**Hand-over note: large sign-letter printer**

I visited a supplier of sign-making equipment. It wants a large filament printer that builds hollow channel letters, to sell and service under its own range. Its customers are sign shops that now bend letter sides by hand. It expects to take 200 a year.

**The work**
- Letters up to 800 x 800 mm and 100 mm tall, in up to three colours that change with height.
- Sizes true within 0.5 mm, so that cut acrylic faces drop in.
- Nozzle up to 260 °C, print surface at 70 °C.
- Travel moves at 150 mm/s or more.
- Jobs run overnight with nobody there. The machine must notice when filament runs out, and show its state across the shop.
- Staff prise letters off by hand: 50 N anywhere on the bed must not upset its levelling.

**The place**
- It stands on a bench 1,850 x 1,600 mm, which may be 15 mm out of level. Nothing may overhang the bench or stand more than 850 mm above it.
- No more than 130 kg without filament.
- Workshop air carries saw dust, so spools need a closed place on the machine.
- One 230 V socket, 1,150 W at most, with a standard detachable IEC C13 cord.

**What it must take**
- 1.75 mm filament on 1 kg spools: up to 200 mm across and 75 mm wide, with bores from 50 mm.
- Stock nozzles with an M6 thread.

**Safety and service**
- An emergency stop must cut power to all motion and heat. Releasing it must not restart anything.
- The buyer's technicians want to reach the electrics without turning the machine over.

**Our side**
We are a sheet-metal and machining shop. At this volume we won't cut moulds or casting dies, and our deburring drum takes only small pieces. Large panels are deburred by hand.

**Design reasoning**

**What has to move, and how hard**

I estimate 16 kg for a bridge with its head, 5 kg of it on the cross carriage. At 2 m/s² the bridge needs 16 x 2 = 32 N, plus about 25 N for seals and cables. The bed with its glass weighs about 20 kg.

**1. The bed stands still and the nozzle travels**

A travelling bed of 868 mm needs 868 + 800 = 1,668 mm of length. With a 300 mm spool cabinet that is 1,968 mm, more than the bench. So a bridge crosses a fixed bed and carries the head. Height comes from the head too: lifting about 2 kg is easier than lifting a 20 kg bed.

**2. One belt module, used three times**

A 16 mm screw of 5 mm lead turns at 30 rev/s for 150 mm/s. At 1 m between simple bearings its 13 mm core whirls at about 26 rev/s. A steeper screw would turn slower, but a belt has no such limit, so I use belts.

- Each module is a 65 x 65 mm extruded 6063 profile with a 15 mm rail, two blocks and a 15 mm steel-corded belt under its top slot. Two carry the bridge; a longer one is the bridge.
- A 1.9 N m stepper drives through 24:48 teeth. Half its torque gives 0.95 x 2 / 0.0159 = 119 N, rated at 110 N against the 57 N needed. Direct drive would give 60 N and 0.5 mm a full step; the reducer halves the step to 0.25 mm.
- Rubber buffers on steel stops allow 820 mm of travel, 800 mm of it clear of the sensors.

**3. Keeping the bridge square**

Two motors could fall out of step and rack the bridge. One motor drives both sides through a 14 mm cross shaft, 1,031 mm long. At 55 N on the far belt it winds up by 0.05 mm there; a 10 mm bar would give 0.18 mm. Its clamp couplings close only after the bridge has been squared.

**4. Height, and finding the glass**

- A 0.42 N m stepper turns an 8 mm screw of 2 mm lead: 2π x 0.3 x 420 / 2 = 396 N. I rate it at just under half, 190 N, against about 20 N of weight.
- The thread's slope is 5°, below the friction angle, which is about 12° at that 30 % efficiency and still some 8° when well greased, so the head stays up without power.
- The head hangs on a short second rail with 5 mm of float. When the nozzle meets the glass the slide goes on, and a sensor trips after 1.5 mm. A buffer ends the stroke at 3 mm.

**5. Three colours, one nozzle**

Three nozzles 50 mm apart would need 100 mm more travel and three tips at one height, and the idle ones would drip. Here three feeders on the head share one nozzle.

- Three drilled ways, 20° apart, meet above a steel heat break. The PTFE liners end 14 mm before that point, above the cooled heat sink, because 260 °C is the limit of what PTFE stands.
- Each feeder's small motor works through 17:50 gears. At 0.19 N m on a wheel of 3.6 mm radius it pushes with 53 N.
- Feeder bodies, levers and the air duct are sintered PA12, which needs no mould.

**6. A hot bed that stays level**

Toughened glass, 868 x 890 x 6 mm, lies on a 3 mm aluminium plate with an 800 W mat and felt below. Nine screws pull the plate down on springs of about 190 N each. A spring gives way only when the load on it exceeds that, so up to some 80 N of bed weight, on the middle one, plus 50 N from a hand moves none of them.

At 70 °C the top loses about 0.77 m² x 10 x 50 = 385 W.

**7. The base**

Bolted profiles would have many joints to square. I weld 40 x 40 x 1.5 mm tube and sheet housings into one base, and take up its sideways errors where the modules are clamped on. Errors in height go into levelling the bed. The housing's outer wall, 196 mm deep, has 16 times the tube's stiffness (0.94 against 0.057 million mm⁴).

Four M12 feet raise the machine by up to 24 mm and lower it by up to 22 mm.

**8. Spools, mains and moving cables**

- A steel cabinet behind the base holds three spools. Each strand passes a run-out sensor and a guide pulley on its way to the head. A red and green tower reports the state.
- The electrics lie under the rear deck, below a screwed lid. A bulkhead parts them from the bed.
- The stop button drops a contactor that feeds the bed heater, drives and hot end. Only the start button pulls it in again.
- Two cable chains are 20 x 40 mm outside. The first takes the bridge motor's lead, a sensor lead and two trunk cables to the bridge; the second takes the trunks on to a board on the cross carriage.

**Making, at 200 a year**

- Sheet and plate pieces: laser-cut, many of them bent, most then powder-coated, zinc-plated or blackened. Small ones within a hand's reach are tumbled; most large panels get a 0.2 to 0.3 mm edge break by hand while flat.
- Profiles, carriages, toe clamps: extruded, sawn, machined.
- End blocks, Z column, slide, hot end blocks: milled 6061.
- Pulley shafts, gears, spindles: turned, ground or hobbed as needed. The cross shaft is sawn bar.
- Bought: motors, rails, belts, pulleys, bearings, chains, glass, mat, fans, switches, sensors, power supply, feet.

**Assembly and service**

1. Weld and coat the base; fit glands, fan, switches and screen.
2. Set the springs, bed plate and glass.
3. Build the modules. Clamp the near one as the datum and align the far one to it.
4. Clamp on the bridge, square it, close the couplings.
5. Fit the column, slide, feeders, hot end and hood.
6. Lay in the chains, raise the electrical tray from below, wire it, close the bottom and the deck lid.
7. Fit the feet, cabinet and spools.

In service, the deck lid opens the electrics from above. The bed is levelled from above with the glass off.

**Check against the brief**

- 800 x 800 x 100 mm: met. Travel is 820 x 820 mm, all above the glass, and the nozzle rises 100 mm. With both axes on their buffers at the far front corner, the lowered head clears the switch console by only 2 mm. Squeezed buffers and weld errors can use that up, so the console must be shortened.
- Three colours: three feeders are drawn, but a clean change isn't shown. A full-size letter leaves 10 mm a side to purge in; a purge place must be worked out.
- Within 0.5 mm: to be tested.
- 260 °C nozzle: to be tested with the 50 W heater.
- 70 °C surface: to be tested. 800 W covers the loss; warm-up must be timed.
- 150 mm/s: met on paper, 200 mm/s.
- 50 N on the bed: met. The glass itself dips by some 0.1 to 0.3 mm between springs and comes back. An upward pull lifts an edge of the loose glass only from 11.6 x 9.81 / 2 = 57 N, and the levelled plate stays put.
- Run-out: met, a sensor on each strand. State: a red and green tower, to be tested across the shop.
- Overnight running: not shown safe. It needs a thermal cut-out apart from the controller and a dust filter on the air inlet, which aren't in the model yet.
- Bench and height: met without the guard named below and with the cabinet door shut, about 1,700 x 1,410 x 760 mm. The guard must keep within the bench and the 850 mm too. The door would swing out past the bench's edge, so it is lifted off its hinges instead.
- 15 mm out of level: met, 22 mm or more.
- 130 kg: still to be worked out with the guard. Without it the estimate is 105 kg, and a fuller count may reach 116 kg.
- 1,150 W: not shown. 800 W plus about 240 W at 24 V, through an 85 % supply, makes 1,080 W, but the 240 W is a guess and a mat 9 % over its rating would break the limit. The controller must cap the mat's power.
- Spool sizes, M6 nozzles, C13 cord: met, with 78 mm between the stands, a 49.5 mm spindle, an M6 heater block and a C14 inlet.
- Closed place for spools: to be tested. The door is opened by a bow welded on its face, as a finger hole of 22 x 80 mm would let in fine dust. The 1 mm gap round the door is still there and must be checked for dust. So must the holes in the roof, which leave 2 mm open round the sensor lead and 1.4 mm round each strand.
- Stop and restart: met for axes, feeders and heaters only while the one contactor opens. Welded contacts would defeat it, so it needs a second one in series, or proof to ISO 13849-1 that one is enough. The cooling fans run on, to carry off the heat that is left. Does the buyer accept that?
- Electrics from above: met for testing and for most units. The power supply has its threads underneath, so it stands on two steel strips that are screwed down from above. The opening is 980 mm long and reaches 20 mm past the screws of the bed relay and mains filter; one of 928 mm would end 6 mm short of them. Both units slide 3 mm clear of the deck's edge before they lift out. The Y motor's lead comes out through the near housing's inner wall, as the lid leaves no room for its hole in the deck. Changing those three units is to be tested.

**Weak spots still open**

- The profile is open at the top, so the bridge is soft in twist, and the nozzle hangs 181 mm ahead of its middle. The nozzle may sit some tenths of a millimetre lower at mid-span. The bed is levelled to the nozzle's own path, and the first layer must be tested.
- There are no encoders, so lost steps go unnoticed until the next homing. One slip is four full steps, 4 x 0.25 = 1 mm, twice the error allowed. Does the buyer want encoders?
- The Z motor's own bearing carries the head. That is 20 N, where motors of this size commonly allow about 10 N, so a thrust bearing must be added.
- The strands run bare across the machine and can carry dust to the nozzle. They need wipers ahead of the feeders.

**What I don't accept**

The moving bridge has no guard, and could crush a hand or bring the hot nozzle onto it. It needs one with door switches in the stop button's circuit, and with the screen, power switch and start button outside it; the guard's weight has to be worked out, as the fuller count leaves only 130 - 116 = 14 kg.

**To the buyer**

The printer in the model that follows doesn't yet have the guard. We can't release it without one.

design.py (build123d, millimetres) builds the pieces and their assembly, and ends with product, the parts list, where each made piece names the folder of its shop programs. Part 1 of 6:

FILE: design.py
"""Flatbed filament printer for sign letters: 800 x 800 x 100, three colours through one nozzle.
The machine's Y axis runs along +x (cabinet to screen), its X axis along +y."""
import math
from collections import defaultdict

from build123d import *


# Base. The weldment's pieces share one origin: on the floor, under the middle of the rear wall.
BASE_L, BASE_W = 1330, 1380
SKIRT_Z, DECK_Z, HOUSING_Z = 70, 198, 266
HOUSING_W, SKIN, DECK_T, DECK_LIP = 175, 1.5, 1.2, 20
EDGE_BREAK, THIN_EDGE_BREAK = 0.3, 0.2  # on the large panels, which no tumbler takes: brushed on the flat blank
OUTER_Y = BASE_W / 2
INNER_Y = OUTER_Y - HOUSING_W
TUBE, TUBE_WALL, TUBE_R, FRAME_Z = 40, 1.5, 3, 80  # frame
FRAME_TOP = FRAME_Z + TUBE
SIDE_RAIL_Y, SIDE_RAIL_L = OUTER_Y - SKIN - TUBE / 2, BASE_L - 2 * SKIN
CROSS_L = 2 * SIDE_RAIL_Y - TUBE
FOOT_X, FOOT_Y, FOOT_D, FOOT_PLATE = (85, 1045), 664, 76, (60, 44, 8)
CONSOLE_L, CONSOLE_W = 155, 57
SELECTOR_AT, BUTTON_AT = (1221, 489), (1281, 489)
SCREEN_AT, SCREEN, BEZEL, SCREEN_SCREWS = (1252, 602), (72, 122), (132, 164, 3), (84, 120)
BEZEL_SCREWS, SCREEN_HATCH = (116, 120), (96, 132)  # the screen lifts out with its bezel
STOP_AT, USB_AT, INLET_AT = (620, 165), (565, 165), (-440, 160)  # (y, z)
FAN_AT, GRILLE_RADII, GRILLE_SLOT, GRILLE_SPOKE = (114, 186), (14, 24, 34, 44, 54), 5, 4
WALL_WINDOWS, WINDOW_Z, WINDOW_H, WINDOW_R = ((170, 220), (535, 340), (950, 340), (1250, 110)), 157, 44, 12  # (x, length)
CHAIN_HOLE, SENSOR_HOLE, MOTOR_HOLE = (222, -646), (212, -600), (92, 232)  # the last is (x, z) on the near housing's inner wall
CABINET_HOLE, EARTH_AT = (-120, 160), (-500, 160)  # (y, z)
LARGE_GROMMET, SMALL_GROMMET = (35, 28), (12, 8)  # (hole, bore)
LID, LID_AT, LID_LAP, LID_PITCH, LID_EARTH, TRAY_EARTH = (292, 1020), (152, 0), 20, 300, (60, -330), (70, -420)  # over the electrics and all their screws
BULKHEAD_Z, STRIP_LIP, DECK_LEG_Y = 108, 30, (-350, 40, 430)  # the decks stand on the cross members
DECK_PLATE, DECK_PLATE_AT = (58, 100, 3), ((244, -210), (244, 250))

# Bed
GLASS, BED_X, BED_Y, BED_Z, BED_T, GLASS_ROOM = (868, 890, 6), 741, 40, 191, 3, 3
BED_PITCH = (417, 425)
BED_POINTS = [(BED_X + i * BED_PITCH[0], BED_Y + k * BED_PITCH[1]) for i in (-1, 0, 1) for k in (-1, 0, 1)]
WELL_X = (BED_X - GLASS[0] / 2 - GLASS_ROOM, BED_X + GLASS[0] / 2 + GLASS_ROOM)
WELL_Y = (BED_Y - GLASS[1] / 2 - GLASS_ROOM, BED_Y + GLASS[1] / 2 + GLASS_ROOM)
CROSS_X = (SKIN + TUBE / 2, BED_X - BED_PITCH[0], BED_X, BED_X + BED_PITCH[0])
BOSS_D, BOSS_H, BOSS_SHOULDER, BOSS_THREAD, BED_EARTH = 20, 22, 17, 13, (-340, -428)
SPIGOT_D, GUIDE_FLANGE, GUIDE_BORE, BED_DROP = 11.5, 2, 6, 4  # an overload sets the guides down on the bosses
BED_SPRING = dict(wire=3, outer=18, active_coils=9, free_length=59, fitted_length=BED_Z - GUIDE_FLANGE - FRAME_TOP - BOSS_SHOULDER)  # 190 N
SEAL_T, SEAL_H = 4, 12  # the bed squeezes it by a quarter
MAT, FELT_T, MAT_LEADS = (800, 820, 1.5), 5, (-340, -300)  # heater

# Underside and electrics
TRAY_T, BOTTOM_T = 2, 0.8
TRAY_SCREW_Y, BOTTOM_SCREW_Y, BOTTOM_SCREW_X, SCREW_ROW = (-600, -200, 200, 600), (-380, -30, 30, 380), (540, 1300), 10
SUPPLY_AT, DRIVER_AT, CONTROLLER_AT = (125, -250), ((170, -60), (170, 60)), (160, 290)
SUPPLY_STRIP, SUPPLY_STRIP_PITCH, SUPPLY_HEAD_HOLE = (148, 20, 2), 132, 9
RELAY_AT, CONTACTOR_AT, STRIP_AT, FILTER_AT = (180, -470), (215, -400), (135, -410), (90, -470)
WIREWAY_X, WIREWAY, WIREWAY_T, WIREWAY_SLOT, WIREWAY_PITCH = 278, (40, 880, 80), 1.5, (9, 65), 20  # it takes all low-voltage leads and no mains
BED_GLAND, SWITCH_GLAND, THERMISTOR_HOLE = (-460, 135), (-495, 135), (-250, 140)  # (y, z) on the bulkhead
GLAND, MAINS_GLAND = (12, 6, 15, 18), (16, 8, 20, 24)  # EN 62444: (thread, bore as tightened, across flats, height)
GLAND_HOLE, MAINS_GLAND_HOLE, MAINS_GLAND_NUT = 12.2, 16.2, (MAINS_GLAND[0], 19, 3)
MAINS_TIE_Y, SIGNAL_TIE_Y, LEG_TIE_Z, TIE_HOLE, TIE_EYE = -495, 560, 140, 5, 8
CONTROLLER, HEAD_BOARD, BOARD_T, BOARD_EDGE, STANDOFF_H = (180, 130), (100, 70), 1.6, 5, 8
CONTROLLER_PLUGS = {
    "supply": (-70, -58), "motor supply": (-52, -58), "Y driver": (-16, -57), "X driver": (16, -57), "bed relay": (46, -57), "fan": (57, -57), "run-out": (70, -57),
    "X home": (82, -44), "Y home": (82, -31), "Y end": (82, -18), "bed thermistor": (82, 17), "contactor": (82, 28), "screen": (82, 43), "trunk A": (-24, 54), "trunk B": (25.5, 54),
}
HEAD_PLUGS = {
    "trunk A": (-22, 24), "Z motor": (10, 24), "tower": (30, 24), "feed 1": (-34, 7), "feed 2": (-18, 7), "feed 3": (-2, 7), "probe": (16, 7), "Z home": (32, 7),
    "heater": (-32, -8), "thermistor": (-18, -8), "sink fan": (18, -8), "part fan": (32, -8), "trunk B": (-20.5, -24),
}
PLUG_PITCH = {"XH": 2.5, "PH": 2, "VH": 3.96, "KK": 2.54}  # JST XH, PH and VH, Molex KK 254
PLUG_SERIES = defaultdict(lambda: "XH", {  # on one board, plugs of one series and size have one pin-out
    "bed thermistor": "PH", "thermistor": "PH", "run-out": "PH", "screen": "PH", "tower": "PH",
    "bed relay": "VH", "heater": "VH", "fan": "KK", "sink fan": "KK", "trunk A": "Micro-Fit", "trunk B": "Micro-Fit",
})
DRIVER, DRIVER_PITCH, UNIT_PITCH = (118, 75, 34), 112, 64

# Belt modules. Own frame: x along the travel from the drive pulley's axis, z up from the underside.
MODULE, SLOT_W, FLOOR_T, AXIS_H = 65, 20, 7, 40
RAIL_Z, RAIL_SEAT_W, RAIL_SEAT_R = 6, 16, 7  # milled seat; its near edge lines up the rail
HALF = MODULE / 2
PORTS = [(y, z) for y in (-26, 26) for z in (6.5, 58.5)]
TEE_Z, CLAMP_GROOVE, PORT_THREAD = 49, (11, 16.5, 3.5), 16
DRIVE_BACK, DRIVE_FRONT, IDLER_L, IDLER_INSET = 40, 36, 53, 14.5
POCKET, DRIVE_POCKET_DEEP, IDLER_POCKET_DEEP = (38, 44, 6.5), 56, 47
Y_PROFILE_L, X_PROFILE_L = 1022, 1227
Y_PULLEY_X, Y_MODULE_Y, SHOE_X, SHOE = 41, (-552, 613), (157, 1018), (76, 102, 5)
SHOE_SCREWS, PAD = (48, 36), (70, 58, 6)
Y_MODULE_Z = HOUSING_Z + SHOE[2]
CARRIAGE_L, TABLE_H, CHANNEL_W, CHANNEL_H, TABLE_SCREWS = 120, 87, 44, 9, (90, 54)
BLOCK_PITCH, CLAMP_SCREWS, BLOCK_SEAT, CLAMP_SEAT = 44, (110, 29), 43.5, 59.5
CLAMP_W, CLAMP_T, TUNNEL_Z = 35, 6, (48, 57.1)  # the slack clamp opens 4.8 for a belt of 3.7
BRACKET_X, Y_FLAG_X, X_FLAG_X, SIDE_SCREW_PITCH, SIDE_SCREW_Z, FLAG_L, FLAG_T = -47, 0, 24, 12, 80, 28, 1.5
TOE_W, TOE_H, TOE_SCREW_Y, TOE_SEAT, Y_TOE, X_TOE = 18, 16, 42, 11.5, (76, 56), (42, 25)  # (length, screw pitch)
ADAPTER_PITCH = 90
GANTRY_X, X_PULLEY_Y, CARRIAGE_Y, HEAD_Y = 161, -610, 60, 30
X_MODULE_Z = Y_MODULE_Z + TABLE_H
HEAD_Z = X_MODULE_Z + TABLE_H
PRINT_H, PROBE_LIFT, Z_OVERRUN, FLOAT = 100, 1.5, 3, 5  # with the nozzle on the glass the slide goes on: first the probe trips, then the buffer stops it
Y_RANGE, X_RANGE, Z_RANGE = (-5, 815), (-410, 410), (-PRINT_H - Z_OVERRUN, 5)  # from buffer to buffer; 800 lie clear of the sensors
Y_SENSOR_X, X_SENSOR_Y, SENSOR_PITCH = (147, 985), 503, 36
RAIL15 = dict(w=15, h=10, pitch=40, top=16, gap=4, block=(42, 32), steel=27, holes=(20, 25), deep=4)  # MGN15C
RAIL12 = dict(w=12, h=8, pitch=25, top=13, gap=3, block=(35, 27), steel=22, holes=(15, 20), deep=3.5)  # MGN12C
RAIL12_LONG = RAIL12 | dict(block=(45.4, 27), steel=32.4, holes=(20, 20))  # MGN12H
RAIL_L, Z_RAIL_L, FLOAT_RAIL_L, RAIL_SINK = 920, 250, 65, 4.5
BUFFER_D, BUFFER_H, BUFFER_SEAT = 12, 12, 7
END_STOP, END_STOP_T, END_STOP_WINDOW = (24, 40, 46), 3, (18, 9.5)  # (foot, width, top)
END_STOP_SCREW_X, END_STOP_PITCH, BUFFER_Z = 12, 11, 38
BEARING, BEARING_SEAT = (10, 26, 8), 26.01  # 6000, a slip fit in H7
KEY_HOLE_X, KEY_HOLE_D = 23.5, 8  # a slanted key reaches the drive pulley's set screw past the motor
SHAFT_END, SHAFT_STUB, SHAFT_FLAT, FLAT_DEEP, CLIP_GROOVE = 66, 36, 12, 0.5, (9.6, 1.1)  # DIN 471
CROSS_SHAFT_D, COUPLING_SLIT = 14, 1.2
Y_COUPLING = dict(d=34, length=36, bores=(BEARING[0], CROSS_SHAFT_D), screw=4, offset=11.5, seat=4)
CROSS_SHAFT_L = Y_MODULE_Y[1] - Y_MODULE_Y[0] - 2 * SHAFT_END - 2
IDLER_HUB_D, IDLER_HUB_L, IDLER_ROOM = 15, 22, 0.4
FORK, FORK_NOSE, FORK_SLOT, TENSION_PITCH = (38, 37.6, 30), 10, (40, IDLER_HUB_L + IDLER_ROOM, 4.5), 18
HTD5 = dict(pitch=5, w=15, back=1.17, land=0.57, tooth=((1.5, 0), (0.6, 1.95)), groove=(3.25, 2.16), face=17, flange=1.5, hub=8)
HTD3 = dict(pitch=3, w=9, back=0.8, land=0.38, tooth=((0.9, 0), (0.35, 1.15)), groove=(2, 1.28), face=10.3, flange=1.2, hub=7.5)
DRIVE_TEETH, MOTOR_TEETH, REDUCER_TEETH, REDUCER_C, REDUCER_BELT_Z = 20, 24, 48, 63.46, 18.85  # belt 237-3M
CLAMP_TEETH, TOOTH_GROOVE = 24, (3.4, 16.6, 1.6, 3.9)  # twelve teeth of each belt end
CLAMP_GROOVES = [(k - (CLAMP_TEETH - 1) / 2) * HTD5["pitch"] for k in range(CLAMP_TEETH)]
COVER, COVER_T, COVER_MID, REDUCER_L, REDUCER_T = (72, 145, 45), 1, 33, 138, 8
REDUCER_SLACK, REDUCER_TAKE_UP = 6, 1.5  # the plate slides in until the belt passes the flanges, and out to tension it
REDUCER_SCREWS, COVER_SCREW_PITCH = [(x, y) for x in (-30, 30) for y in (-25, 10)], 48
NEMA23 = dict(side=56.4, holes=47.14, pilot=38.1, boss=1.6, shaft=8, reach=21, front=5, rear=14)
NEMA17 = dict(side=42.3, holes=31, pilot=22, boss=2, shaft=5, reach=24, front=6, rear=6)
XY_MOTOR_L, Z_MOTOR_L, FEED_MOTOR_L = 76, 40, 20

# Cable chains
CHAIN_W, CHAIN_H, CHAIN_PITCH, CHAIN_R, CHAIN_WALL, CHAIN_PLATE, CHAIN_SCREWS = 40, 20, 21, 52, 2, 1.5, 20
CHAIN_SWING = (-4, 26.5)
CHAIN_LEAST_R = 48  # near the front end the Y loop draws in to it, and stays under the X reducer's cover
Y_CHAIN_Y, Y_CHAIN_FIXED, Y_CHAIN_LINKS, Y_CHAIN_END_Z = -642, 280, 57, 331
X_CHAIN_X, X_CHAIN_FIXED, X_CHAIN_LINKS, X_CHAIN_Z, X_CHAIN_ARCH = 97, -400, 51, 372, 65  # in mid travel it arches wider than its least radius
Y_BRACKET, X_BRACKET, BRACKET_W, X_BRACKET_PITCH = (80, 20, 4), (50, 30, 5), 20, 10  # aluminium angle
CHAIN_TRAY_Y, CHAIN_TRAY_SCREWS = (-430, 470), (-400, -120, 160, 440)

# Head. Own frame: on the X carriage's table, over the beam's middle, in line with the Z screw.
SADDLE_T, COLUMN_X, COLUMN_T, COLUMN_W, COLUMN_Z = 14, 60, 15, 60, (-115, 163)
COLUMN_FACE = COLUMN_X + COLUMN_T
COLUMN_SCREW_Y, Z_RAIL_Z, Z_HOME_AT, Z_BUFFER_Y = 21, 12, (-20, 80), 12.5
SCREW_X, SCREW_Z, SCREW_D, SCREW_LEAD, MOTOR_PLATE_T, Z_COUPLING_Z = 105, (-95, 148), 8, 2, 11, 136
Z_COUPLING = dict(d=20, length=25, bores=(5, NEMA17["shaft"]), screw=3, offset=6, seat=2.5)
DOWEL, DOWEL_PITCH, DOWEL_HOLE, DOWEL_SLIP = (4, 12), 25, 7, 4.02  # pressed into one piece, a slip fit in the other
SLIDE_X, SLIDE_H, SLIDE_PLATE_T, Z_BLOCK_Z = (COLUMN_FACE + RAIL12["top"], 120), 66, 8, (17.5, 53)
Z_BLOCK_SEAT = SLIDE_X[0] + 17
CAP_T, CAP_END, CAP_SCREWS, NUT_CIRCLE = 12, 146, [(x, y) for x in (102, 114) for y in (-22, 22)], 16
PLATE_X, PLATE_T, FLOAT_BLOCK_Z = SLIDE_X[1] + RAIL12["top"], 10, 26
SHELF_Z, SHELF_END, HANG_Y, SHOULDER_L = (-18, -10), 168, 0, 16
PROBE_AT, PROBE_GAP, PROBE_WINDOW = (-22, 35), 1, 10  # the lifted plate brings a window before the probe, so a broken lead reads as tripped
HANGER_T, HANGER_SCREW_Y, NOZZLE_X = 6, 20, 181
MOUNT_Z, MOUNT, MOUNT_SCREW_Y, MOUNT_SCREW_Z = -98, (14, 26, 27), 8, -86
SHANK_D, MEET_Z, WAY_D, WAY_ANGLE, LINER_SEAT, LINER_END = 7, -90, 2.5, 20, 4.1, 14  # three drilled ways meet on the heat break; the PTFE liners end 14 before it
JUNCTION_Z, JUNCTION_H, JUNCTION_SCREW_Z, BRANCH_D, LINER_BORE = (-70, -7.5), 26, -50, 8, 4.3
SINK, SINK_SLOTS, SINK_SLOT, HEATER_BLOCK, HEATER_Z = (23, 24, 25), 6, (6.5, 2.5), (24, 20, 13), -139
HEATER_X, CARTRIDGE_X, THERMISTOR_X, SOCK_T = -6, -13, -6, 1.5
DUCT_X, DUCT_T, DUCT_WALL, DUCT_Y, DUCT_MOUTH_Z, HEAD_FAN_Z = 193, 4, 1.5, (21, 34), (-140, -135), -108
FEEDER_Y, RISER_H, FEEDER_TRAY, TRAY_SCREWS = (-50, 0, 50), 24, (144, 196, 66, 3), [(153, -22), (153, 22)]
HOOD_T, HOOD_X, HOOD_Z, HOOD_SCREWS, TOWER_AT, TOWER_D = 3, -10, 118, [(-24, 12), (-24, 58)], (14, 68), 38
HEAD_BOARD_Z, TRUNK_AT, TRUNK = 68, (-17, 72), (20, 26, 64)
ARM_T, ARM_W, ARM_KNEE, ARM_ANGLE, ARM_L, ARM_HEAD, ARM_HOLES, ARM_SCREWS = 4, 48, 214, 30, 130, (36, 124), 112, [(-12, 148), (12, 148)]

# Feeder. Own frame: the motor's flange, z along its shaft, y up. Inside
GEAR_MODULE, PINION_TEETH, GEAR_TEETH, GEAR_ANGLE, BACKLASH = 0.5, 17, 50, -61.5, 0.05
GEAR_C = GEAR_MODULE * (PINION_TEETH + GEAR_TEETH) / 2
WHEEL_AT = (GEAR_C * math.cos(math.radians(GEAR_ANGLE)), GEAR_C * math.sin(math.radians(GEAR_ANGLE)))
IDLER_AT = (WHEEL_AT[0] + GEAR_MODULE * PINION_TEETH, WHEEL_AT[1])
FILAMENT_X, FILAMENT_Z = (WHEEL_AT[0] + IDLER_AT[0]) / 2, 16
FEEDER_BOX, CASE_T, FEEDER_T, LEVER_ROOM = (-21, 25, -30, 21), 9, 29, (15.5, 11.5, 25)
FEEDER_SCREWS, FEEDER_FEET, COLLET_Y = [(-15.5, -15.5), (-15.5, 15.5), (15.5, 15.5)], (-16, -7), 24
PIVOT_AT, THUMB_AT, THUMB_L, LEVER_X, LEVER_SWING = (20.3, -25), (6, 20.5), 30, (16, 24.5), 6.5
LEVER_TAB, STRAND_BORE, INLET_CONE = (20, 37), 2.2, (4.6, 60)  # the tab's inner face and top; the cone's mouth and angle
WHEEL_D, WHEEL_Z, WHEEL_L, WHEEL_FACE, PRESS_BORE = 7.2, 12, 10, 4, 4.99
PIN_SEAT, COLLET_SEAT, RING_RELIEF = 2.97, 5.93, 6.8
IDLER_BUSH, IDLER_PIN_D, IDLER_PIN_SEAT = (3, 5, 9), 2.95, 2.92  # the bush closes in the wheel, so its running play comes off the pin
FEED_BEARING_SEAT, FEED_END_PLAY, GEAR_FLOOR = 8.02, 0.2, 5  # MR85: tight on the shaft, a slip fit in the nylon
PINION_Z, PINION_L, PINION_SCREW_Z, GEAR_Z, GEAR_FACE = 3, 11, 8.5, 5.5, 3
GEAR_BORE = 4.98  # H7 on the m6 shaft: the thin brass gear is pressed on tighter than the wheel
FEED_BEARING, SPRING = (5, 8, 2.5), dict(wire=0.8, outer=6, active_coils=5, free_length=14, fitted_length=12)

# Filament cabinet and guide frame
CABINET, CABINET_Z, CABINET_T, DOOR_D = (286, 490, 343), 75, 1, 13
ROOF_Z, DOOR_X, MAGNET_L = CABINET_Z + CABINET[2], -CABINET[0] - 1 - DOOR_D, 12
CABINET_SCREW_Y, CABINET_SCREW_Z, CABINET_POST, DOUBLER = (-222, 222), (135, 182), (6, 40, 74), (3, 42, 120)
CABINET_SCREWS = [(y, z) for y in CABINET_SCREW_Y for z in CABINET_SCREW_Z]
HINGE_AT, HINGE_Z, CATCH_AT = (-CABINET[0] - 0.5, CABINET[1] / 2 + 6), (140, 350), (-222, 380)
DOOR_PULL, DOOR_PULL_Y = (90, 25, 18, 15, 2), 35 - CABINET[1] / 2  # (grip, finger room, width, foot, thickness)
GUIDE_Y, SPOOL_PITCH, SHEAVE_PITCH, POST_PITCH = -35, 130, 117, 330
SPOOL_Y = [GUIDE_Y + k * SPOOL_PITCH for k in (-1, 0, 1)]
SPOOL_AT, SPOOL, STAND_GAP, STAND_T, JOURNAL_D = (-145, 205), (200, 50, 75), 78, 3, 12  # the widest spool, with the narrowest bore
OUTLET_X, OUTLET, OUTLET_T, OUTLET_FOOT, STRAND_X = -219, (390, 98), 3, 42, -234
OUTLET_SCREWS = [(-250, GUIDE_Y + y) for y in (-110, -40, 40, 110)]
RUNOUT, RUNOUT_SCREWS, STRAND_BUSH = (22, 30, 40), 20, (7, 4.5)
GUIDE_X, GUIDE_POST_D, GUIDE_POST_L, CROSSBAR_D, CROSSBAR_Z = -198, 12, 330, 8, 736
POST_FOOT, POST_FOOT_SCREWS, POST_FOOT_SEAT, POST_FOOT_GROOVE = (40, 44, 16), 30, 10, (1.5, 4)
RIB_T = 5  # under the roof, below each post
SHEAVE_DROP, SHEAVE_SWING, SHEAVE_D = 46, 35, 20

# Catalogue units
FAN_S = 120  # side of the square frame
FAN_T = 25  # depth of the frame
FAN_P = 105  # pitch of the four screw holes
FAN_HOLE = 4.3  # screw hole
FAN_FL = 4  # thickness of each of the two flanges
FAN_BORE = 115.6  # air duct's inner diameter
FAN_HUB = 42  # rotor hub's diameter
FAN_BLADES = 7  # blades
FAN_ARMS = 4  # struts that hold the motor
FAN_ARM = 3.4  # depth of the struts
FAN_WIRE = 1.5  # lead's outer diameter
HEAD_FAN_S = 30  # side of the square frame
HEAD_FAN_T = 10  # depth of the frame
HEAD_FAN_P = 24  # pitch of the four screw holes
HEAD_FAN_HOLE = 3.2  # screw hole
HEAD_FAN_FL = 5  # thickness of each of the two flanges
HEAD_FAN_BORE = 27.6  # air duct's inner diameter
HEAD_FAN_HUB = 16  # rotor hub's diameter
HEAD_FAN_BLADES = 7  # blades
HEAD_FAN_ARMS = 3  # struts that hold the motor
HEAD_FAN_ARM = 1.8  # depth of the struts
HEAD_FAN_WIRE = 1.0  # lead's outer diameter
POWER_SUPPLY_ENCLOSED_L = 215  # length
POWER_SUPPLY_ENCLOSED_W = 115  # width
POWER_SUPPLY_ENCLOSED_H = 30  # height
POWER_SUPPLY_ENCLOSED_HOLES = [[-75.0, -25.0], [-75.0, 25.0], [75.0, -25.0], [75.0, 25.0]]  # threaded holes in the base, x and y
POWER_SUPPLY_ENCLOSED_THREAD = 4  # their thread
POWER_SUPPLY_ENCLOSED_SCREW_IN = 4  # how deep a screw may enter the base
POWER_SUPPLY_ENCLOSED_ENDS = 9  # screw terminals
POWER_SUPPLY_ENCLOSED_PITCH = 9.5  # terminals, centre to centre
POWER_SUPPLY_ENCLOSED_STEP = 17  # length of the terminals' end
POWER_SUPPLY_ENCLOSED_VENTS = [14, 12]  # ventilation holes along and across
POWER_SUPPLY_ENCLOSED_VENT_X = 26.5  # middle of the ventilation holes
POWER_SUPPLY_ENCLOSED_FAN = [60]  # fan diameter; none if it cools by itself
SOLID_STATE_RELAY_L = 60  # length
SOLID_STATE_RELAY_W = 45  # width
SOLID_STATE_RELAY_H = 23  # height
SOLID_STATE_RELAY_BASE = 3  # metal base's thickness
SOLID_STATE_RELAY_PITCH = 47.6  # between the two mounting holes
SOLID_STATE_RELAY_HOLE = 4.5  # mounting hole, and slot at the other end
SOLID_STATE_RELAY_TY = 12.7  # terminals, from the middle line
SOLID_STATE_RELAY_M1 = 4  # mains terminal screws, M
SOLID_STATE_RELAY_M2 = 3  # control terminal screws, M
IEC_INLET_SWITCH_W = 31  # overall width
IEC_INLET_SWITCH_H = 51.5  # overall height
IEC_INLET_SWITCH_CORE = 31  # width of the flange without its screw lugs
IEC_INLET_SWITCH_T = 3  # flange thickness
IEC_INLET_SWITCH_CUT_W = 27.5  # cut-out width
IEC_INLET_SWITCH_CUT_H = 47.5  # cut-out height
IEC_INLET_SWITCH_CUT_R = 2  # largest corner radius of the cut-out
IEC_INLET_SWITCH_SCREWS = []  # screws from the middle, along x; none if it snaps in
IEC_INLET_SWITCH_SCREW = 3.4  # screw hole, countersunk for M3
IEC_INLET_SWITCH_CLIPS = [-1, 1]  # sides with a snap, -1 and 1; none if it is screwed
IEC_INLET_SWITCH_PANEL = 1.5  # panel thickness (snap-in: exact, screwed: the most)
IEC_INLET_SWITCH_INLET_Y = -13.5  # middle of the inlet from the middle of the cut-out
IEC_INLET_SWITCH_FUSE_Y = [0.3]  # middle of the fuse drawer; none without a fuse
IEC_INLET_SWITCH_SWITCH_Y = 14  # middle of the switch
IEC_INLET_SWITCH_TILT = 9  # the rocker's tilt to either side
IEC_INLET_SWITCH_BEHIND = 24  # depth of the body behind the panel's outside
IEC_INLET_SWITCH_TAB = 4.8  # tab width, 0.8 thick
IEC_INLET_SWITCH_TAB_L = 8  # tab length
SELECTOR_SWITCH_REACH = 14  # handle's length from the axis to its pointer end
SELECTOR_SWITCH_BEZEL = 30  # bezel diameter
SELECTOR_SWITCH_RIM = 9  # bezel height above the panel
SELECTOR_SWITCH_FACE = 23  # diameter of the turning part in the bezel
SELECTOR_SWITCH_TALL = 25  # highest point above the panel
SELECTOR_SWITCH_DRAWN = 45
SELECTOR_SWITCH_PANEL = 2  # panel thickness that the nut is drawn for
SELECTOR_SWITCH_BLOCKS = 1  # contact blocks: one in the middle, or two left and right of it
SELECTOR_SWITCH_DEPTH = 45  # depth behind the panel's front, without wires
PANEL_PUSH_BUTTON_BARREL = 22  # barrel thread, major diameter
PANEL_PUSH_BUTTON_HEAD = 25  # head diameter
PANEL_PUSH_BUTTON_HEAD_H = 2.2  # head height
PANEL_PUSH_BUTTON_BUTTON = 17  # button diameter
PANEL_PUSH_BUTTON_RAISE = 0.3  # how far the button stands above the head
PANEL_PUSH_BUTTON_TRAVEL = 3  # button travel
PANEL_PUSH_BUTTON_THREAD_L = 16  # threaded length behind the panel's front
PANEL_PUSH_BUTTON_DEPTH = 30  # depth behind the panel's front, without the tabs
PANEL_PUSH_BUTTON_TABS = [[-5.5, 0], [0, 0], [5.5, 0]]  # tabs' places, x and y
PANEL_PUSH_BUTTON_TAB_L = 7  # tab length
PANEL_PUSH_BUTTON_NUT = 25  # nut across flats
PANEL_PUSH_BUTTON_PANEL = 2  # panel thickness for which the nut is drawn
PANEL_PUSH_BUTTON_RING = []  # diameter of the light ring, on lit sizes
EMERGENCY_STOP_D = 22  # threaded body in the hole
EMERGENCY_STOP_COLLAR = 29.5  # collar diameter
EMERGENCY_STOP_COLLAR_H = 11  # collar height
EMERGENCY_STOP_HEAD = 40  # mushroom head diameter
EMERGENCY_STOP_HEAD_H = 19  # head height
EMERGENCY_STOP_RISE = 39  # head's top above the panel, without a key
EMERGENCY_STOP_TRAVEL = 5  # travel to the latch
EMERGENCY_STOP_KEY_D = 0  # lock barrel in the head, 0 for twist release
EMERGENCY_STOP_PANEL = 2  # panel thickness that it is drawn for
EMERGENCY_STOP_MAX_PANEL = 5  # thickest panel
EMERGENCY_STOP_NUT = 29  # fixing ring diameter
EMERGENCY_STOP_NUT_H = 6  # fixing ring height
EMERGENCY_STOP_DEEP = 47  # depth behind the panel's front, without solder tabs
EMERGENCY_STOP_BLOCK_W = 10  # width of one contact block
EMERGENCY_STOP_BLOCK_L = 38  # length of the contact blocks
EMERGENCY_STOP_BLOCKS = 2  # contact blocks side by side
EMERGENCY_STOP_SCREW = 5.5  # head of a terminal screw, turned from behind (0: solder tabs)
EMERGENCY_STOP_TERM_W = 0  # solder tab's width (0: screw terminals)
EMERGENCY_STOP_TERM_T = 0  # solder tab's thickness
EMERGENCY_STOP_TERM_L = 0  # solder tab's length
EXTERNAL_CIRCLIP_T = 1  # ring thickness
EXTERNAL_CIRCLIP_LUG = 3.3  # height of the lugs, across the ring
EXTERNAL_CIRCLIP_B = 1.8  # ring's width opposite the gap
EXTERNAL_CIRCLIP_HOLE = 1.5  # plier holes
EXTERNAL_CIRCLIP_WIDE = 3.0  # width of a lug, along the ring
EXTERNAL_CIRCLIP_GROOVE = 9.6  # groove diameter
EXTERNAL_CIRCLIP_GAP = 2.4  # gap between the lugs, fitted

UP, DOWN, FRONT, REAR, FAR, NEAR = (0, 0, 1), (0, 0, -1), (1, 0, 0), (-1, 0, 0), (0, 1, 0), (0, -1, 0)
ON, UNDER = (Align.CENTER, Align.CENTER, Align.MIN), (Align.CENTER, Align.CENTER, Align.MAX)
PITCH = {3: 0.5, 4: 0.7, 5: 0.8, 6: 1, 8: 1.25, 12: 1.75}
TAP_DRILL = {3: 2.5, 4: 3.3, 5: 4.2, 6: 5, 8: 6.8, 12: 10.2}
CLEAR = {3: 3.4, 4: 4.5, 5: 5.5, 6: 6.6}
HEAD_ROOM = {3: 6.2, 4: 7.6, 5: 9.2, 6: 10.8}
COUNTERSINK = {4: 9.4, 5: 11.6}
CLINCH_HOLE = {3: 4.2, 4: 5.4}


# ---------------------------------------------------------------- features

def at(x, y, z, way=UP, x_way=None):
    """A place whose z axis points the given way."""
    return Plane((x, y, z), x_dir=x_way or (FAR if abs(way[0]) == 1 else FRONT), z_dir=way).location


def grid(dx, dy, centre=(0, 0)):
    """The corners of a hole pattern: four, or two if one pitch is 0."""
    return sorted({(centre[0] + i * dx / 2, centre[1] + k * dy / 2) for i in (-1, 1) for k in (-1, 1)})


def on_z(points, z, way=UP):
    return [at(x, y, z, way) for x, y in points]


def on_x(points, x, way=FRONT):
    return [at(x, y, z, way) for y, z in points]


def on_y(points, y, way=FAR):
    return [at(x, y, z, way) for x, z in points]


def block(x0, x1, y0, y1, z0, z1, mode=Mode.ADD):
    with Locations(((x0 + x1) / 2, (y0 + y1) / 2, (z0 + z1) / 2)):
        Box(abs(x1 - x0), abs(y1 - y0), abs(z1 - z0), mode=mode)


def bosses(places, d, height):
    with Locations(*places):
        Cylinder(d / 2, height, align=ON)


def holes(places, d, depth):
    with Locations(*places):
        Cylinder(d / 2, depth, align=UNDER, mode=Mode.SUBTRACT)


def tapped(places, size, depth):
    """Blind threads, drilled three pitches deeper."""
    holes(places, size, depth)
    holes(places, TAP_DRILL[size], depth + 3 * PITCH[size])


def counterbored(places, size, sink, depth):
    holes(places, CLEAR[size], depth)
    holes(places, HEAD_ROOM[size], sink)


def countersinks(places, d, mouth):
    with Locations(*places):
        Cone(d / 2, mouth / 2, (mouth - d) / 2, align=UNDER, mode=Mode.SUBTRACT)


def seats(places, d, depth):
    """Bores with a lead-in of 0.5."""
    holes(places, d, depth)
    countersinks(places, d, d + 1)


def windows(places, length, width, r, depth):
    with BuildSketch(*places) as outline:
        SlotOverall(max(length, width), 2 * r, 90 * (width > length)) if 2 * r == min(length, width) else RectangleRounded(length, width, r)
    extrude(outline.sketch, amount=-depth, mode=Mode.SUBTRACT)


def polygon(points, mode=Mode.ADD):
    turning = sum(a[0] * b[1] - b[0] * a[1] for a, b in zip(points, [*points[1:], points[0]]))
    Polygon(*(points if turning > 0 else points[::-1]), align=None, mode=mode)


def both_sides(half):
    return [*half, *[(-u, v) for u, v in half[::-1]]]


def turned(profile):
    """Revolves (radius, z) points about z."""
    with BuildSketch(Plane.XZ) as section:
        polygon(profile)
    revolve(section.sketch.faces(), Axis.Z)


def folded(points, t):
    """Section of bent sheet. The points run along one face, the metal lies on their left; inside radius t."""
    ways = [(Vector(b) - Vector(a)).normalized() for a, b in zip(points, points[1:])]
    lefts = [Vector(-w.Y, w.X) for w in ways]
    backs = [tuple(Vector(p) + (m + n) * t / (1 + m.dot(n)))[:2] for p, m, n in zip(points, [lefts[0], *lefts], [*lefts, lefts[-1]])]
    with BuildSketch() as section:
        polygon([*points, *backs[::-1]])
        for k in range(1, len(points) - 1):
            outer, inner = (points[k], backs[k]) if ways[k - 1].cross(ways[k]).Z > 0 else (backs[k], points[k])
            fillet(section.vertices().sort_by_distance((*inner, 0))[0], t)
            fillet(section.vertices().sort_by_distance((*outer, 0))[0], 2 * t)
    return section.sketch


def bent_along_y(points, t, y0, y1):
    extrude(Plane.XZ.offset(-y0) * folded(points, t), amount=y1 - y0, dir=FAR)


def bent_along_x(points, t, x0, x1):
    extrude(Plane.YZ.offset(x0) * folded(points, t), amount=x1 - x0, dir=FRONT)


def pan(length, width, depth, t, open_side=False):
    """A folded box with its floor on z = 0 and corner gaps of 0.2; open_side leaves out the wall at -y."""
    x, y = length / 2, width / 2
    bent_along_y([(-x, depth), (-x, 0), (x, 0), (x, depth)], t, -y if open_side else 2 * t - y, y - 2 * t)
    bent_along_x([(-y, depth), (-y, 0), (y, 0), (y, depth)][open_side:], t, 2 * t - x, x - 2 * t)
    for side in (-1, 1):
        block(side * x, side * (x - t), -y if open_side else t + 0.2 - y, y - t - 0.2, 2 * t, depth)
        if side > 0 or not open_side:
            block(t / 2 - x, x - t / 2, side * y, side * (y - t), 2 * t, depth)


def break_edges(faces, t, size):
    """Chamfers both sides of the cut faces among those given, in sheet t thick. Size 0 leaves them as they come off the laser."""
    across = lambda edge: abs(edge.length - t) < 0.001
    if size:
        chamfer([edge for face in faces if any(map(across, face.edges())) for edge in face.edges() if not across(edge)], size)


def spur_gear(teeth, z):
    """Involute outline with a tooth on +x, 20 degrees."""
    pitch = GEAR_MODULE * teeth / 2
    base, root, tip = pitch * math.cos(math.radians(20)), pitch - 1.25 * GEAR_MODULE, pitch + GEAR_MODULE
    involute = lambda r: math.tan(math.acos(min(base / r, 1))) - math.acos(min(base / r, 1))
    half = lambda r: (math.pi * GEAR_MODULE / 2 - BACKLASH) / (2 * pitch) + involute(pitch) - involute(r) + 0.04 * (r == root) / root
    point = lambda r, k, side: (r * math.cos(math.tau * k / teeth + side * half(r)), r * math.sin(math.tau * k / teeth + side * half(r)))
    with BuildSketch(Plane.XY.offset(z)) as outline:
        with BuildLine():
            for k in range(teeth):
                ThreePointArc(*[point(r, k, -1) for r in (root, pitch, tip)])
                Line(point(tip, k, -1), point(tip, k, 1))
                ThreePointArc(*[point(r, k, 1) for r in (tip, pitch, root)])
                Line(point(root, k, 1), point(root, k + 1, -1))
        make_face()
    return outline.sketch


def rail_holes(rail, length, middle=0):
    count = int((length - 10) // rail["pitch"]) + 1
    return [middle + (k - (count - 1) / 2) * rail["pitch"] for k in range(count)]


def board_holes(size, centre=(0, 0)):
    return grid(size[0] - 2 * BOARD_EDGE, size[1] - 2 * BOARD_EDGE, centre) + (grid(0, size[1] - 2 * BOARD_EDGE, centre) if size[0] > 150 else [])


# Hole patterns that two pieces share
TRAY_FIXINGS = [(x - SCREW_ROW, y) for x in CROSS_X[:2] for y in TRAY_SCREW_Y]
BOTTOM_FIXINGS = [(x + SCREW_ROW, y) for x in CROSS_X[1:] for y in BOTTOM_SCREW_Y] + [(x, s * SIDE_RAIL_Y) for x in BOTTOM_SCREW_X for s in (-1, 1)]
LID_FIXINGS = [p for pitches in (1, 3) for p in grid(LID[0] - LID_LAP, pitches * LID_PITCH, LID_AT)]
DRIVER_FIXINGS = [p for centre in DRIVER_AT for p in grid(DRIVER_PITCH, 0, centre)]
UNIT_FIXINGS = [p for centre in (CONTACTOR_AT, STRIP_AT, FILTER_AT) for p in grid(UNIT_PITCH, 0, centre)]
RELAY_FIXINGS = grid(SOLID_STATE_RELAY_PITCH, 0, RELAY_AT)
WIREWAY_FIXINGS = [(WIREWAY_X, k * WIREWAY[1] * 3 / 8) for k in (-1, 0, 1)]
SUPPLY_FIXINGS = [(SUPPLY_AT[0] + y, SUPPLY_AT[1] + x) for x, y in POWER_SUPPLY_ENCLOSED_HOLES]
SUPPLY_STRIPS = grid(0, 2 * POWER_SUPPLY_ENCLOSED_HOLES[2][0], SUPPLY_AT)
SUPPLY_STRIP_FIXINGS = [p for centre in SUPPLY_STRIPS for p in grid(SUPPLY_STRIP_PITCH, 0, centre)]
Y_CHAIN_FIXINGS = grid(0, CHAIN_SCREWS, (Y_CHAIN_FIXED, Y_CHAIN_Y))
X_CHAIN_FIXINGS = grid(CHAIN_SCREWS, 0, (X_CHAIN_X, X_CHAIN_FIXED))
X_CHAIN_END = (X_CHAIN_X - GANTRY_X, -COLUMN_W / 4, X_CHAIN_Z + 2 * CHAIN_R - HEAD_Z)
X_BRACKET_SCREWS = grid(X_BRACKET_PITCH, 0, (X_CHAIN_END[1], SADDLE_T / 2))
SADDLE_MID = CARRIAGE_Y - HEAD_Y
NUT_SCREWS = grid(NUT_CIRCLE / math.sqrt(2), NUT_CIRCLE / math.sqrt(2), (SCREW_X, 0))
FEEDER_X = NOZZLE_X - FILAMENT_X
FEEDER_FIXINGS = [(FEEDER_X + x, y) for y in FEEDER_Y for x in FEEDER_FEET]
SADDLE_DOWELS, COLUMN_DOWELS = grid(DOWEL_PITCH, 0, (0, SADDLE_T / 2)), grid(0, DOWEL_PITCH, (COLUMN_X + COLUMN_T / 2, 0))
ARM = Pos(COLUMN_X, 0, ARM_KNEE) * Rot(0, -ARM_ANGLE, 0)
POSTS = grid(0, POST_PITCH, (GUIDE_X, GUIDE_Y))
POST_FIXINGS = [p for centre in POSTS for p in grid(0, POST_FOOT_SCREWS, centre)]
RUNOUT_Z = ROOF_Z + OUTLET[1] + 4 - RUNOUT[2]
RUNOUT_FIXINGS = [p for y in SPOOL_Y for p in grid(RUNOUT_SCREWS, 0, (y, RUNOUT_Z + RUNOUT[2] / 2))]
Y_CARRIAGE_AT, X_CARRIAGE_AT = GANTRY_X - Y_PULLEY_X, CARRIAGE_Y - X_PULLEY_Y
Y_MID_TRAVEL, X_MID_TRAVEL = Y_CARRIAGE_AT + sum(Y_RANGE) / 2, X_CARRIAGE_AT + sum(X_RANGE) / 2


# ---------------------------------------------------------------- base weldment

def frame_tube(plane, length):
    with BuildSketch(plane) as section:
        RectangleRounded(TUBE, TUBE, TUBE_R)
        RectangleRounded(TUBE - 2 * TUBE_WALL, TUBE - 2 * TUBE_WALL, TUBE_R - TUBE_WALL, mode=Mode.SUBTRACT)
    extrude(section.sketch, amount=length / 2, both=True)


def make_side_rail():
    with BuildPart() as rail:
        frame_tube(Plane.YZ, SIDE_RAIL_L)
        holes(on_z([(x - BASE_L / 2, FOOT_Y - SIDE_RAIL_Y) for x in FOOT_X], TUBE / 2), 13, TUBE)
        holes(on_z([(x - BASE_L / 2, 0) for x in BOTTOM_SCREW_X], TUBE / 2), 3.3, TUBE)
    return rail.part


def make_cross_member():
    with BuildPart() as member:
        frame_tube(Plane.XZ, CROSS_L)
        holes(on_z([(-SCREW_ROW, y) for y in TRAY_SCREW_Y] + [(SCREW_ROW, y) for y in BOTTOM_SCREW_Y], -TUBE / 2, DOWN), 3.3, 2 * TUBE_WALL)
        holes(on_z([(0, MAINS_TIE_Y), (0, SIGNAL_TIE_Y)], TUBE / 2), TIE_HOLE, 2 * TUBE_WALL)
    return member.part


def make_foot_plate():
    with BuildPart() as plate:
        Box(*FOOT_PLATE, align=UNDER)
        holes([at(0, 0, 0)], 12, FOOT_PLATE[2])
    return plate.part


def make_module_pad():
    with BuildPart() as pad:
        Box(*PAD, align=UNDER)
        holes(on_z(grid(*SHOE_SCREWS), 0), 5, PAD[2])
    return pad.part


def make_bed_boss():
    with BuildPart() as boss:
        Cylinder(BOSS_D / 2, BOSS_SHOULDER, align=ON)
        Cylinder(SPIGOT_D / 2, BOSS_H, align=ON)
        chamfer(boss.edges().sort_by(Axis.Z)[-1], 1)
        tapped([at(0, 0, BOSS_H)], 4, BOSS_THREAD)
    return boss.part


def make_cabinet_post():
    """It carries the cabinet's screws down into the frame."""
    with BuildPart() as post:
        Box(*CABINET_POST, align=(Align.MIN, Align.CENTER, Align.MIN))
        holes(on_x([(0, z - FRAME_TOP) for z in CABINET_SCREW_Z], 0, REAR), 6, CABINET_POST[0])
    return post.part


def housing(shell, side, module_y, edge_break):
    """The channel of a side housing, with its grille, cable windows and the holes for the module's shoes."""
    section = [(side * OUTER_Y, SKIRT_Z), (side * OUTER_Y, HOUSING_Z), (side * INNER_Y, HOUSING_Z), (side * INNER_Y, FRAME_TOP)]
    bent_along_x(section[::side], SKIN, 0, BASE_L)
    out = (0, side, 0)
    with BuildSketch(at(FAN_AT[0], side * OUTER_Y, FAN_AT[1], out)) as grille:
        for r in GRILLE_RADII[::-1]:
            Circle(r + GRILLE_SLOT / 2)
            Circle(r - GRILLE_SLOT / 2, mode=Mode.SUBTRACT)
        for angle in (45, -45):
            Rectangle(FAN_S, GRILLE_SPOKE, rotation=angle, mode=Mode.SUBTRACT)
    extrude(grille.sketch, amount=-SKIN, mode=Mode.SUBTRACT)
    for x, length in WALL_WINDOWS:
        windows([at(x, side * (INNER_Y + SKIN), WINDOW_Z, out)], length, WINDOW_H, WINDOW_R, SKIN)
    break_edges(shell.faces(), SKIN, edge_break)
    for pattern in (SHOE_SCREWS, (Y_TOE[1], 2 * TOE_SCREW_Y)):
        holes(on_z([p for x in SHOE_X for p in grid(*pattern, (x, module_y)) if abs(p[1]) > INNER_Y], HOUSING_Z), 6.5, SKIN)


def make_near_housing(edge_break=EDGE_BREAK):
    with BuildPart() as shell:
        housing(shell, -1, Y_MODULE_Y[0], edge_break)
        holes(on_y(grid(FAN_P, FAN_P, FAN_AT), -OUTER_Y, NEAR), CLEAR[4], SKIN)
        holes([at(*CHAIN_HOLE, HOUSING_Z)], LARGE_GROMMET[0], SKIN)
        holes([at(*SENSOR_HOLE, HOUSING_Z)], SMALL_GROMMET[0], SKIN)
        holes(on_y([MOTOR_HOLE], -INNER_Y), SMALL_GROMMET[0], SKIN)
        holes(on_z(Y_CHAIN_FIXINGS, HOUSING_Z), CLINCH_HOLE[4], SKIN)
    return shell.part


def make_far_housing(edge_break=EDGE_BREAK):
    with BuildPart() as shell:
        housing(shell, 1, Y_MODULE_Y[1], edge_break)  # its grille is the air inlet
        windows([at(*SCREEN_AT, HOUSING_Z)], *SCREEN_HATCH, 3, SKIN)
        holes(on_z(grid(*BEZEL_SCREWS, SCREEN_AT), HOUSING_Z), CLINCH_HOLE[4], SKIN)
    return shell.part


def housing_end():
    with BuildSketch(Plane.YZ) as outline:
        with Locations((0, (SKIRT_Z + HOUSING_Z - SKIN) / 2)):
            Rectangle(HOUSING_W - 2 * SKIN, HOUSING_Z - SKIN - SKIRT_Z)
        fillet(outline.vertices().group_by(Axis.Y)[-1], 2)
    extrude(outline.sketch, amount=SKIN)


def make_housing_end():
    with BuildPart() as plate:
        housing_end()
    return plate.part


def make_stop_panel():
    middle = OUTER_Y - HOUSING_W / 2
    with BuildPart() as plate:
        housing_end()
        holes(on_x([(y - middle, z) for y, z in (STOP_AT, USB_AT)], SKIN), 22.3, SKIN)  # IEC 60947-5-1, 22 mm
    return plate.part


def make_rear_deck(edge_break=EDGE_BREAK):
    with BuildPart() as deck:
        bent_along_y([(WELL_X[0], BULKHEAD_Z), (WELL_X[0], DECK_Z), (0, DECK_Z), (0, SKIRT_Z)], SKIN, -INNER_Y, INNER_Y)
        windows([at(*LID_AT, DECK_Z)], LID[0] - 2 * LID_LAP, LID[1] - 2 * LID_LAP, 10, SKIN)
        break_edges(deck.faces(), SKIN, edge_break)
        holes([at(0, *CABINET_HOLE, REAR)], SMALL_GROMMET[0], SKIN)
        holes(on_x(CABINET_SCREWS, 0, REAR), 7, SKIN)
        holes(on_x([BED_GLAND, SWITCH_GLAND], WELL_X[0]), MAINS_GLAND_HOLE, SKIN)
        holes(on_x([THERMISTOR_HOLE], WELL_X[0]), SMALL_GROMMET[0], SKIN)
        holes([at(0, *EARTH_AT, REAR)], CLEAR[4], SKIN)
        holes(on_z(LID_FIXINGS, DECK_Z), CLINCH_HOLE[4], SKIN)
        windows([at(0, *INLET_AT, REAR)], IEC_INLET_SWITCH_CUT_W, IEC_INLET_SWITCH_CUT_H, 1, SKIN)  # IEC 60320 C14
    return deck.part


def make_deck_lid(edge_break=EDGE_BREAK):
    with BuildPart() as lid:
        with BuildSketch(Pos(*LID_AT)):
            RectangleRounded(*LID, 3)
        extrude(amount=DECK_T)
        break_edges(lid.faces(), DECK_T, edge_break)
        holes(on_z(LID_FIXINGS + [LID_EARTH], DECK_T), CLEAR[4], DECK_T)
    return lid.part


def make_front_deck(edge_break=EDGE_BREAK):
    with BuildPart() as deck:
        bent_along_y([(BASE_L, SKIRT_Z), (BASE_L, DECK_Z), (WELL_X[1], DECK_Z), (WELL_X[1], DECK_Z - DECK_LIP)], DECK_T, -INNER_Y, INNER_Y)
        for y in DECK_LEG_Y:
            block(WELL_X[1], WELL_X[1] + DECK_T, y - TUBE / 2, y + TUBE / 2, BULKHEAD_Z, DECK_Z - DECK_LIP)
        break_edges(deck.faces(), DECK_T, edge_break)
        holes(on_x([(y, LEG_TIE_Z) for y in DECK_LEG_Y], WELL_X[1], REAR), TIE_HOLE, DECK_T)
        windows([at(BASE_L - CONSOLE_L / 2, INNER_Y - CONSOLE_W / 2 + 5, DECK_Z)], 130, CONSOLE_W + 2, 4, DECK_T)  # under the console
    return deck.part


def make_near_strip():
    with BuildPart() as strip:
        bent_along_x([(WELL_Y[0], DECK_Z - STRIP_LIP), (WELL_Y[0], DECK_Z), (-INNER_Y, DECK_Z)], DECK_T, *WELL_X)
        for x in CROSS_X[1:]:
            block(x - TUBE / 2, x + TUBE / 2, WELL_Y[0], WELL_Y[0] - DECK_T, FRAME_TOP, DECK_Z - STRIP_LIP)
    return strip.part


def make_far_strip():
    with BuildPart() as strip:
        bent_along_x([(INNER_Y, DECK_Z), (WELL_Y[1], DECK_Z), (WELL_Y[1], DECK_Z - DECK_LIP)], DECK_T, *WELL_X)
    return strip.part


CONSOLE_PLACE = at(BASE_L - CONSOLE_L / 2, INNER_Y - CONSOLE_W, (DECK_Z + HOUSING_Z) / 2, FAR, REAR)

def make_console():
    with BuildPart() as console:
        pan(CONSOLE_L, HOUSING_Z - DECK_Z, CONSOLE_W, SKIN, open_side=True)
        holes([CONSOLE_PLACE.inverse() * p for p in on_z((SELECTOR_AT, BUTTON_AT), HOUSING_Z)], 22.3, SKIN)  # IEC 60947-5-1, 22 mm
        windows([CONSOLE_PLACE.inverse() * at(SELECTOR_AT[0] - 11, SELECTOR_AT[1], HOUSING_Z)], 4, 3.3, 0.3, SKIN)  # its key notch
    return console.part


def make_deck_plate():
    length, width, t = DECK_PLATE
    with BuildPart() as plate:
        with BuildSketch():
            RectangleRounded(length, width, 3)
        extrude(amount=t)
        with BuildSketch(Plane.XY.offset(t)):
            RectangleRounded(length - 10, width - 10, 4)
            RectangleRounded(length - 32, width - 40, 2, mode=Mode.SUBTRACT)
        extrude(amount=-1, mode=Mode.SUBTRACT)
    return plate.part


def make_bezel():
    with BuildPart() as bezel:
        with BuildSketch():
            RectangleRounded(*BEZEL[:2], 4)
            RectangleRounded(SCREEN[0] + 1, SCREEN[1] + 1, 1, mode=Mode.SUBTRACT)
        extrude(amount=BEZEL[2])
        holes(on_z(grid(*SCREEN_SCREWS), BEZEL[2]), CLEAR[3], BEZEL[2])
        holes(on_z(grid(*BEZEL_SCREWS), BEZEL[2]), CLEAR[4], BEZEL[2])
    return bezel.part


def make_electrical_tray(edge_break=EDGE_BREAK):
    with BuildPart() as tray:
        block(SKIN + 1, CROSS_X[1] - 0.5, -CROSS_L / 2 - 8, CROSS_L / 2 + 8, -TRAY_T, 0)
        windows(on_z(grid(0, 2 * FOOT_Y, (FOOT_X[0], 0)), 0), FOOT_PLATE[0] + 10, FOOT_PLATE[1] + 10, 3, TRAY_T)
        break_edges(tray.faces(), TRAY_T, edge_break)
        holes(on_z(TRAY_FIXINGS + [TRAY_EARTH], 0), 4.8, TRAY_T)
        holes(on_z(SUPPLY_FIXINGS, 0), SUPPLY_HEAD_HOLE, TRAY_T)  # room for the heads under the supply's strips
        holes(on_z(DRIVER_FIXINGS + UNIT_FIXINGS + RELAY_FIXINGS + WIREWAY_FIXINGS + SUPPLY_STRIP_FIXINGS, 0), CLINCH_HOLE[4], TRAY_T)
        holes(on_z(board_holes(CONTROLLER, CONTROLLER_AT), 0), CLINCH_HOLE[3], TRAY_T)
    return tray.part


def make_supply_strip():
    """Screwed under the power supply on the bench; its ends are screwed to the tray from above."""
    with BuildPart() as strip:
        Box(*SUPPLY_STRIP, align=ON)
        holes(on_z(grid(SUPPLY_STRIP_PITCH, 0) + [(y, 0) for x, y in POWER_SUPPLY_ENCLOSED_HOLES[:2]], SUPPLY_STRIP[2]), CLEAR[4], SUPPLY_STRIP[2])
    return strip.part


def make_bottom_cover(edge_break=THIN_EDGE_BREAK):
    with BuildPart() as cover:
        block(CROSS_X[1] + 0.5, BASE_L - SKIN - 1, 0.5, SIDE_RAIL_Y + 10, -BOTTOM_T / 2, BOTTOM_T / 2)
        windows([at(FOOT_X[1], FOOT_Y, BOTTOM_T / 2)], FOOT_PLATE[0] + 10, FOOT_PLATE[1] + 10, 3, BOTTOM_T)
        break_edges(cover.faces(), BOTTOM_T, edge_break)
        holes(on_z([p for p in BOTTOM_FIXINGS if p[1] > 0], BOTTOM_T / 2), 4.8, BOTTOM_T)
    return cover.part


def bare_board(size):
    with BuildPart() as board:
        Box(*size, BOARD_T, align=ON)
        holes(on_z(board_holes(size), BOARD_T), 3.2, BOARD_T)
    return board.part


def make_controller_board():
    return bare_board(CONTROLLER)


def make_head_board():
    return bare_board(HEAD_BOARD)


# ---------------------------------------------------------------- bed

SPRING_GUIDE_L = BED_Z - FRAME_TOP - BOSS_H - BED_DROP


def make_spring_guide():
    """Its bore leaves the screw room to lean as the hot plate grows."""
    with BuildPart() as guide:
        Cylinder(BED_SPRING["outer"] / 2, GUIDE_FLANGE, align=ON)
        Cylinder(SPIGOT_D / 2, SPRING_GUIDE_L, align=ON)
        chamfer(guide.edges().sort_by(Axis.Z)[-1], 1)
        holes([at(0, 0, SPRING_GUIDE_L)], GUIDE_BORE, SPRING_GUIDE_L)
    return guide.part


def coil_spring(sizes):
    with BuildPart() as spring:
        Cylinder(sizes["outer"] / 2, sizes["fitted_length"], align=ON)
        Cylinder(sizes["outer"] / 2 - sizes["wire"], sizes["fitted_length"], align=ON, mode=Mode.SUBTRACT)
    return spring.part


def make_bed_spring():
    return coil_spring(BED_SPRING)


def make_bed_plate():
    places = on_z([(x - BED_X, y - BED_Y) for x, y in BED_POINTS] + [BED_EARTH], BED_T)
    with BuildPart() as plate:
        with BuildSketch():
            RectangleRounded(*GLASS[:2], 4)
        extrude(amount=BED_T)
        holes(places, CLEAR[4], BED_T)
        countersinks(places, CLEAR[4], COUNTERSINK[4])
    return plate.part


def make_bed_insulation():
    with BuildPart() as felt:
        Box(*MAT[:2], FELT_T, align=UNDER)
        holes([at(0, 0, 0)], 30, FELT_T)
        windows([at(*MAT_LEADS, 0)], 50, 50, 5, FELT_T)
    return felt.part


# ---------------------------------------------------------------- belt modules

def module_section():
    low, high, deep = CLAMP_GROOVE
    flutes = [p for z in (27, 38) for p in ((HALF, z - 1.2), (HALF - 0.8, z - 0.4), (HALF - 0.8, z + 0.4), (HALF, z + 1.2))]
    tee = [(HALF, -1.7), (HALF - 1.5, -1.7), (HALF - 1.5, -3), (HALF - 4.5, -3), (HALF - 4.5, 3), (HALF - 1.5, 3), (HALF - 1.5, 1.7), (HALF, 1.7)]  # for DIN 562 M3 nuts
    outside = [(HALF - 1, 0), (HALF, 1), (HALF, low), (HALF - deep, low), (HALF - deep, high), (HALF, high), *flutes, *[(y, TEE_Z + z) for y, z in tee], (HALF, MODULE - 1.5), (HALF - 1.5, MODULE)]
    inside = [(SLOT_W / 2, MODULE), (SLOT_W / 2, 62), (21.5, 62), (21.5, 55), (25, 52), (25, 44), (29.5, 42), (29.5, 21), (26, 19), (26, 12), (21.5, 10), (21.5, 3.5), (12, 3.5), (10.5, FLOOR_T)]
    with BuildSketch() as section:
        polygon(both_sides(outside + inside))
        with Locations(*PORTS):
            Circle(TAP_DRILL[5] / 2, mode=Mode.SUBTRACT)
    return section.sketch


def end_stop_places(middle):
    """Each has its face on x = 0 and looks toward the carriage."""
    reach = (Y_RANGE[1] - Y_RANGE[0] + CARRIAGE_L) / 2 + BUFFER_H
    return [Pos(middle, 0, 0) * Rot(0, 0, turn) * Pos(-reach, 0, 0) for turn in (0, 180)]


END_STOP_SCREWS = grid(0, END_STOP_PITCH, (END_STOP_SCREW_X, 0))


def module_profile(length, middle, parked):
    stop_screws = [stop * screw for stop in end_stop_places(middle) for screw in on_z(END_STOP_SCREWS, 0, DOWN)]
    with BuildPart() as profile:
        extrude(Plane.YZ.offset(DRIVE_FRONT) * module_section(), amount=length)
        windows([at(middle, (RAIL_SEAT_W - RAIL15["w"]) / 2, FLOOR_T)], RAIL_L + 2 * RAIL_SEAT_R, RAIL_SEAT_W, RAIL_SEAT_R, FLOOR_T - RAIL_Z)
        holes(on_x(PORTS, DRIVE_FRONT, REAR) + on_x(PORTS, DRIVE_FRONT + length), 5, PORT_THREAD)
        holes([at(x, 0, 0, DOWN) for x in rail_holes(RAIL15, RAIL_L, middle)], 3, RAIL_Z)
        holes(stop_screws, CLEAR[4], FLOOR_T)
        countersinks(stop_screws, CLEAR[4], COUNTERSINK[4])
        holes(on_z(grid(*CLAMP_SCREWS, (parked, 0)), MODULE), HEAD_ROOM[3], 5)  # the belt clamp's screws go in here, under the parked carriage
    return profile.part


def make_y_profile():
    return module_profile(Y_PROFILE_L, Y_MID_TRAVEL, Y_CARRIAGE_AT)


def make_x_profile():
    return module_profile(X_PROFILE_L, X_MID_TRAVEL, X_CARRIAGE_AT)
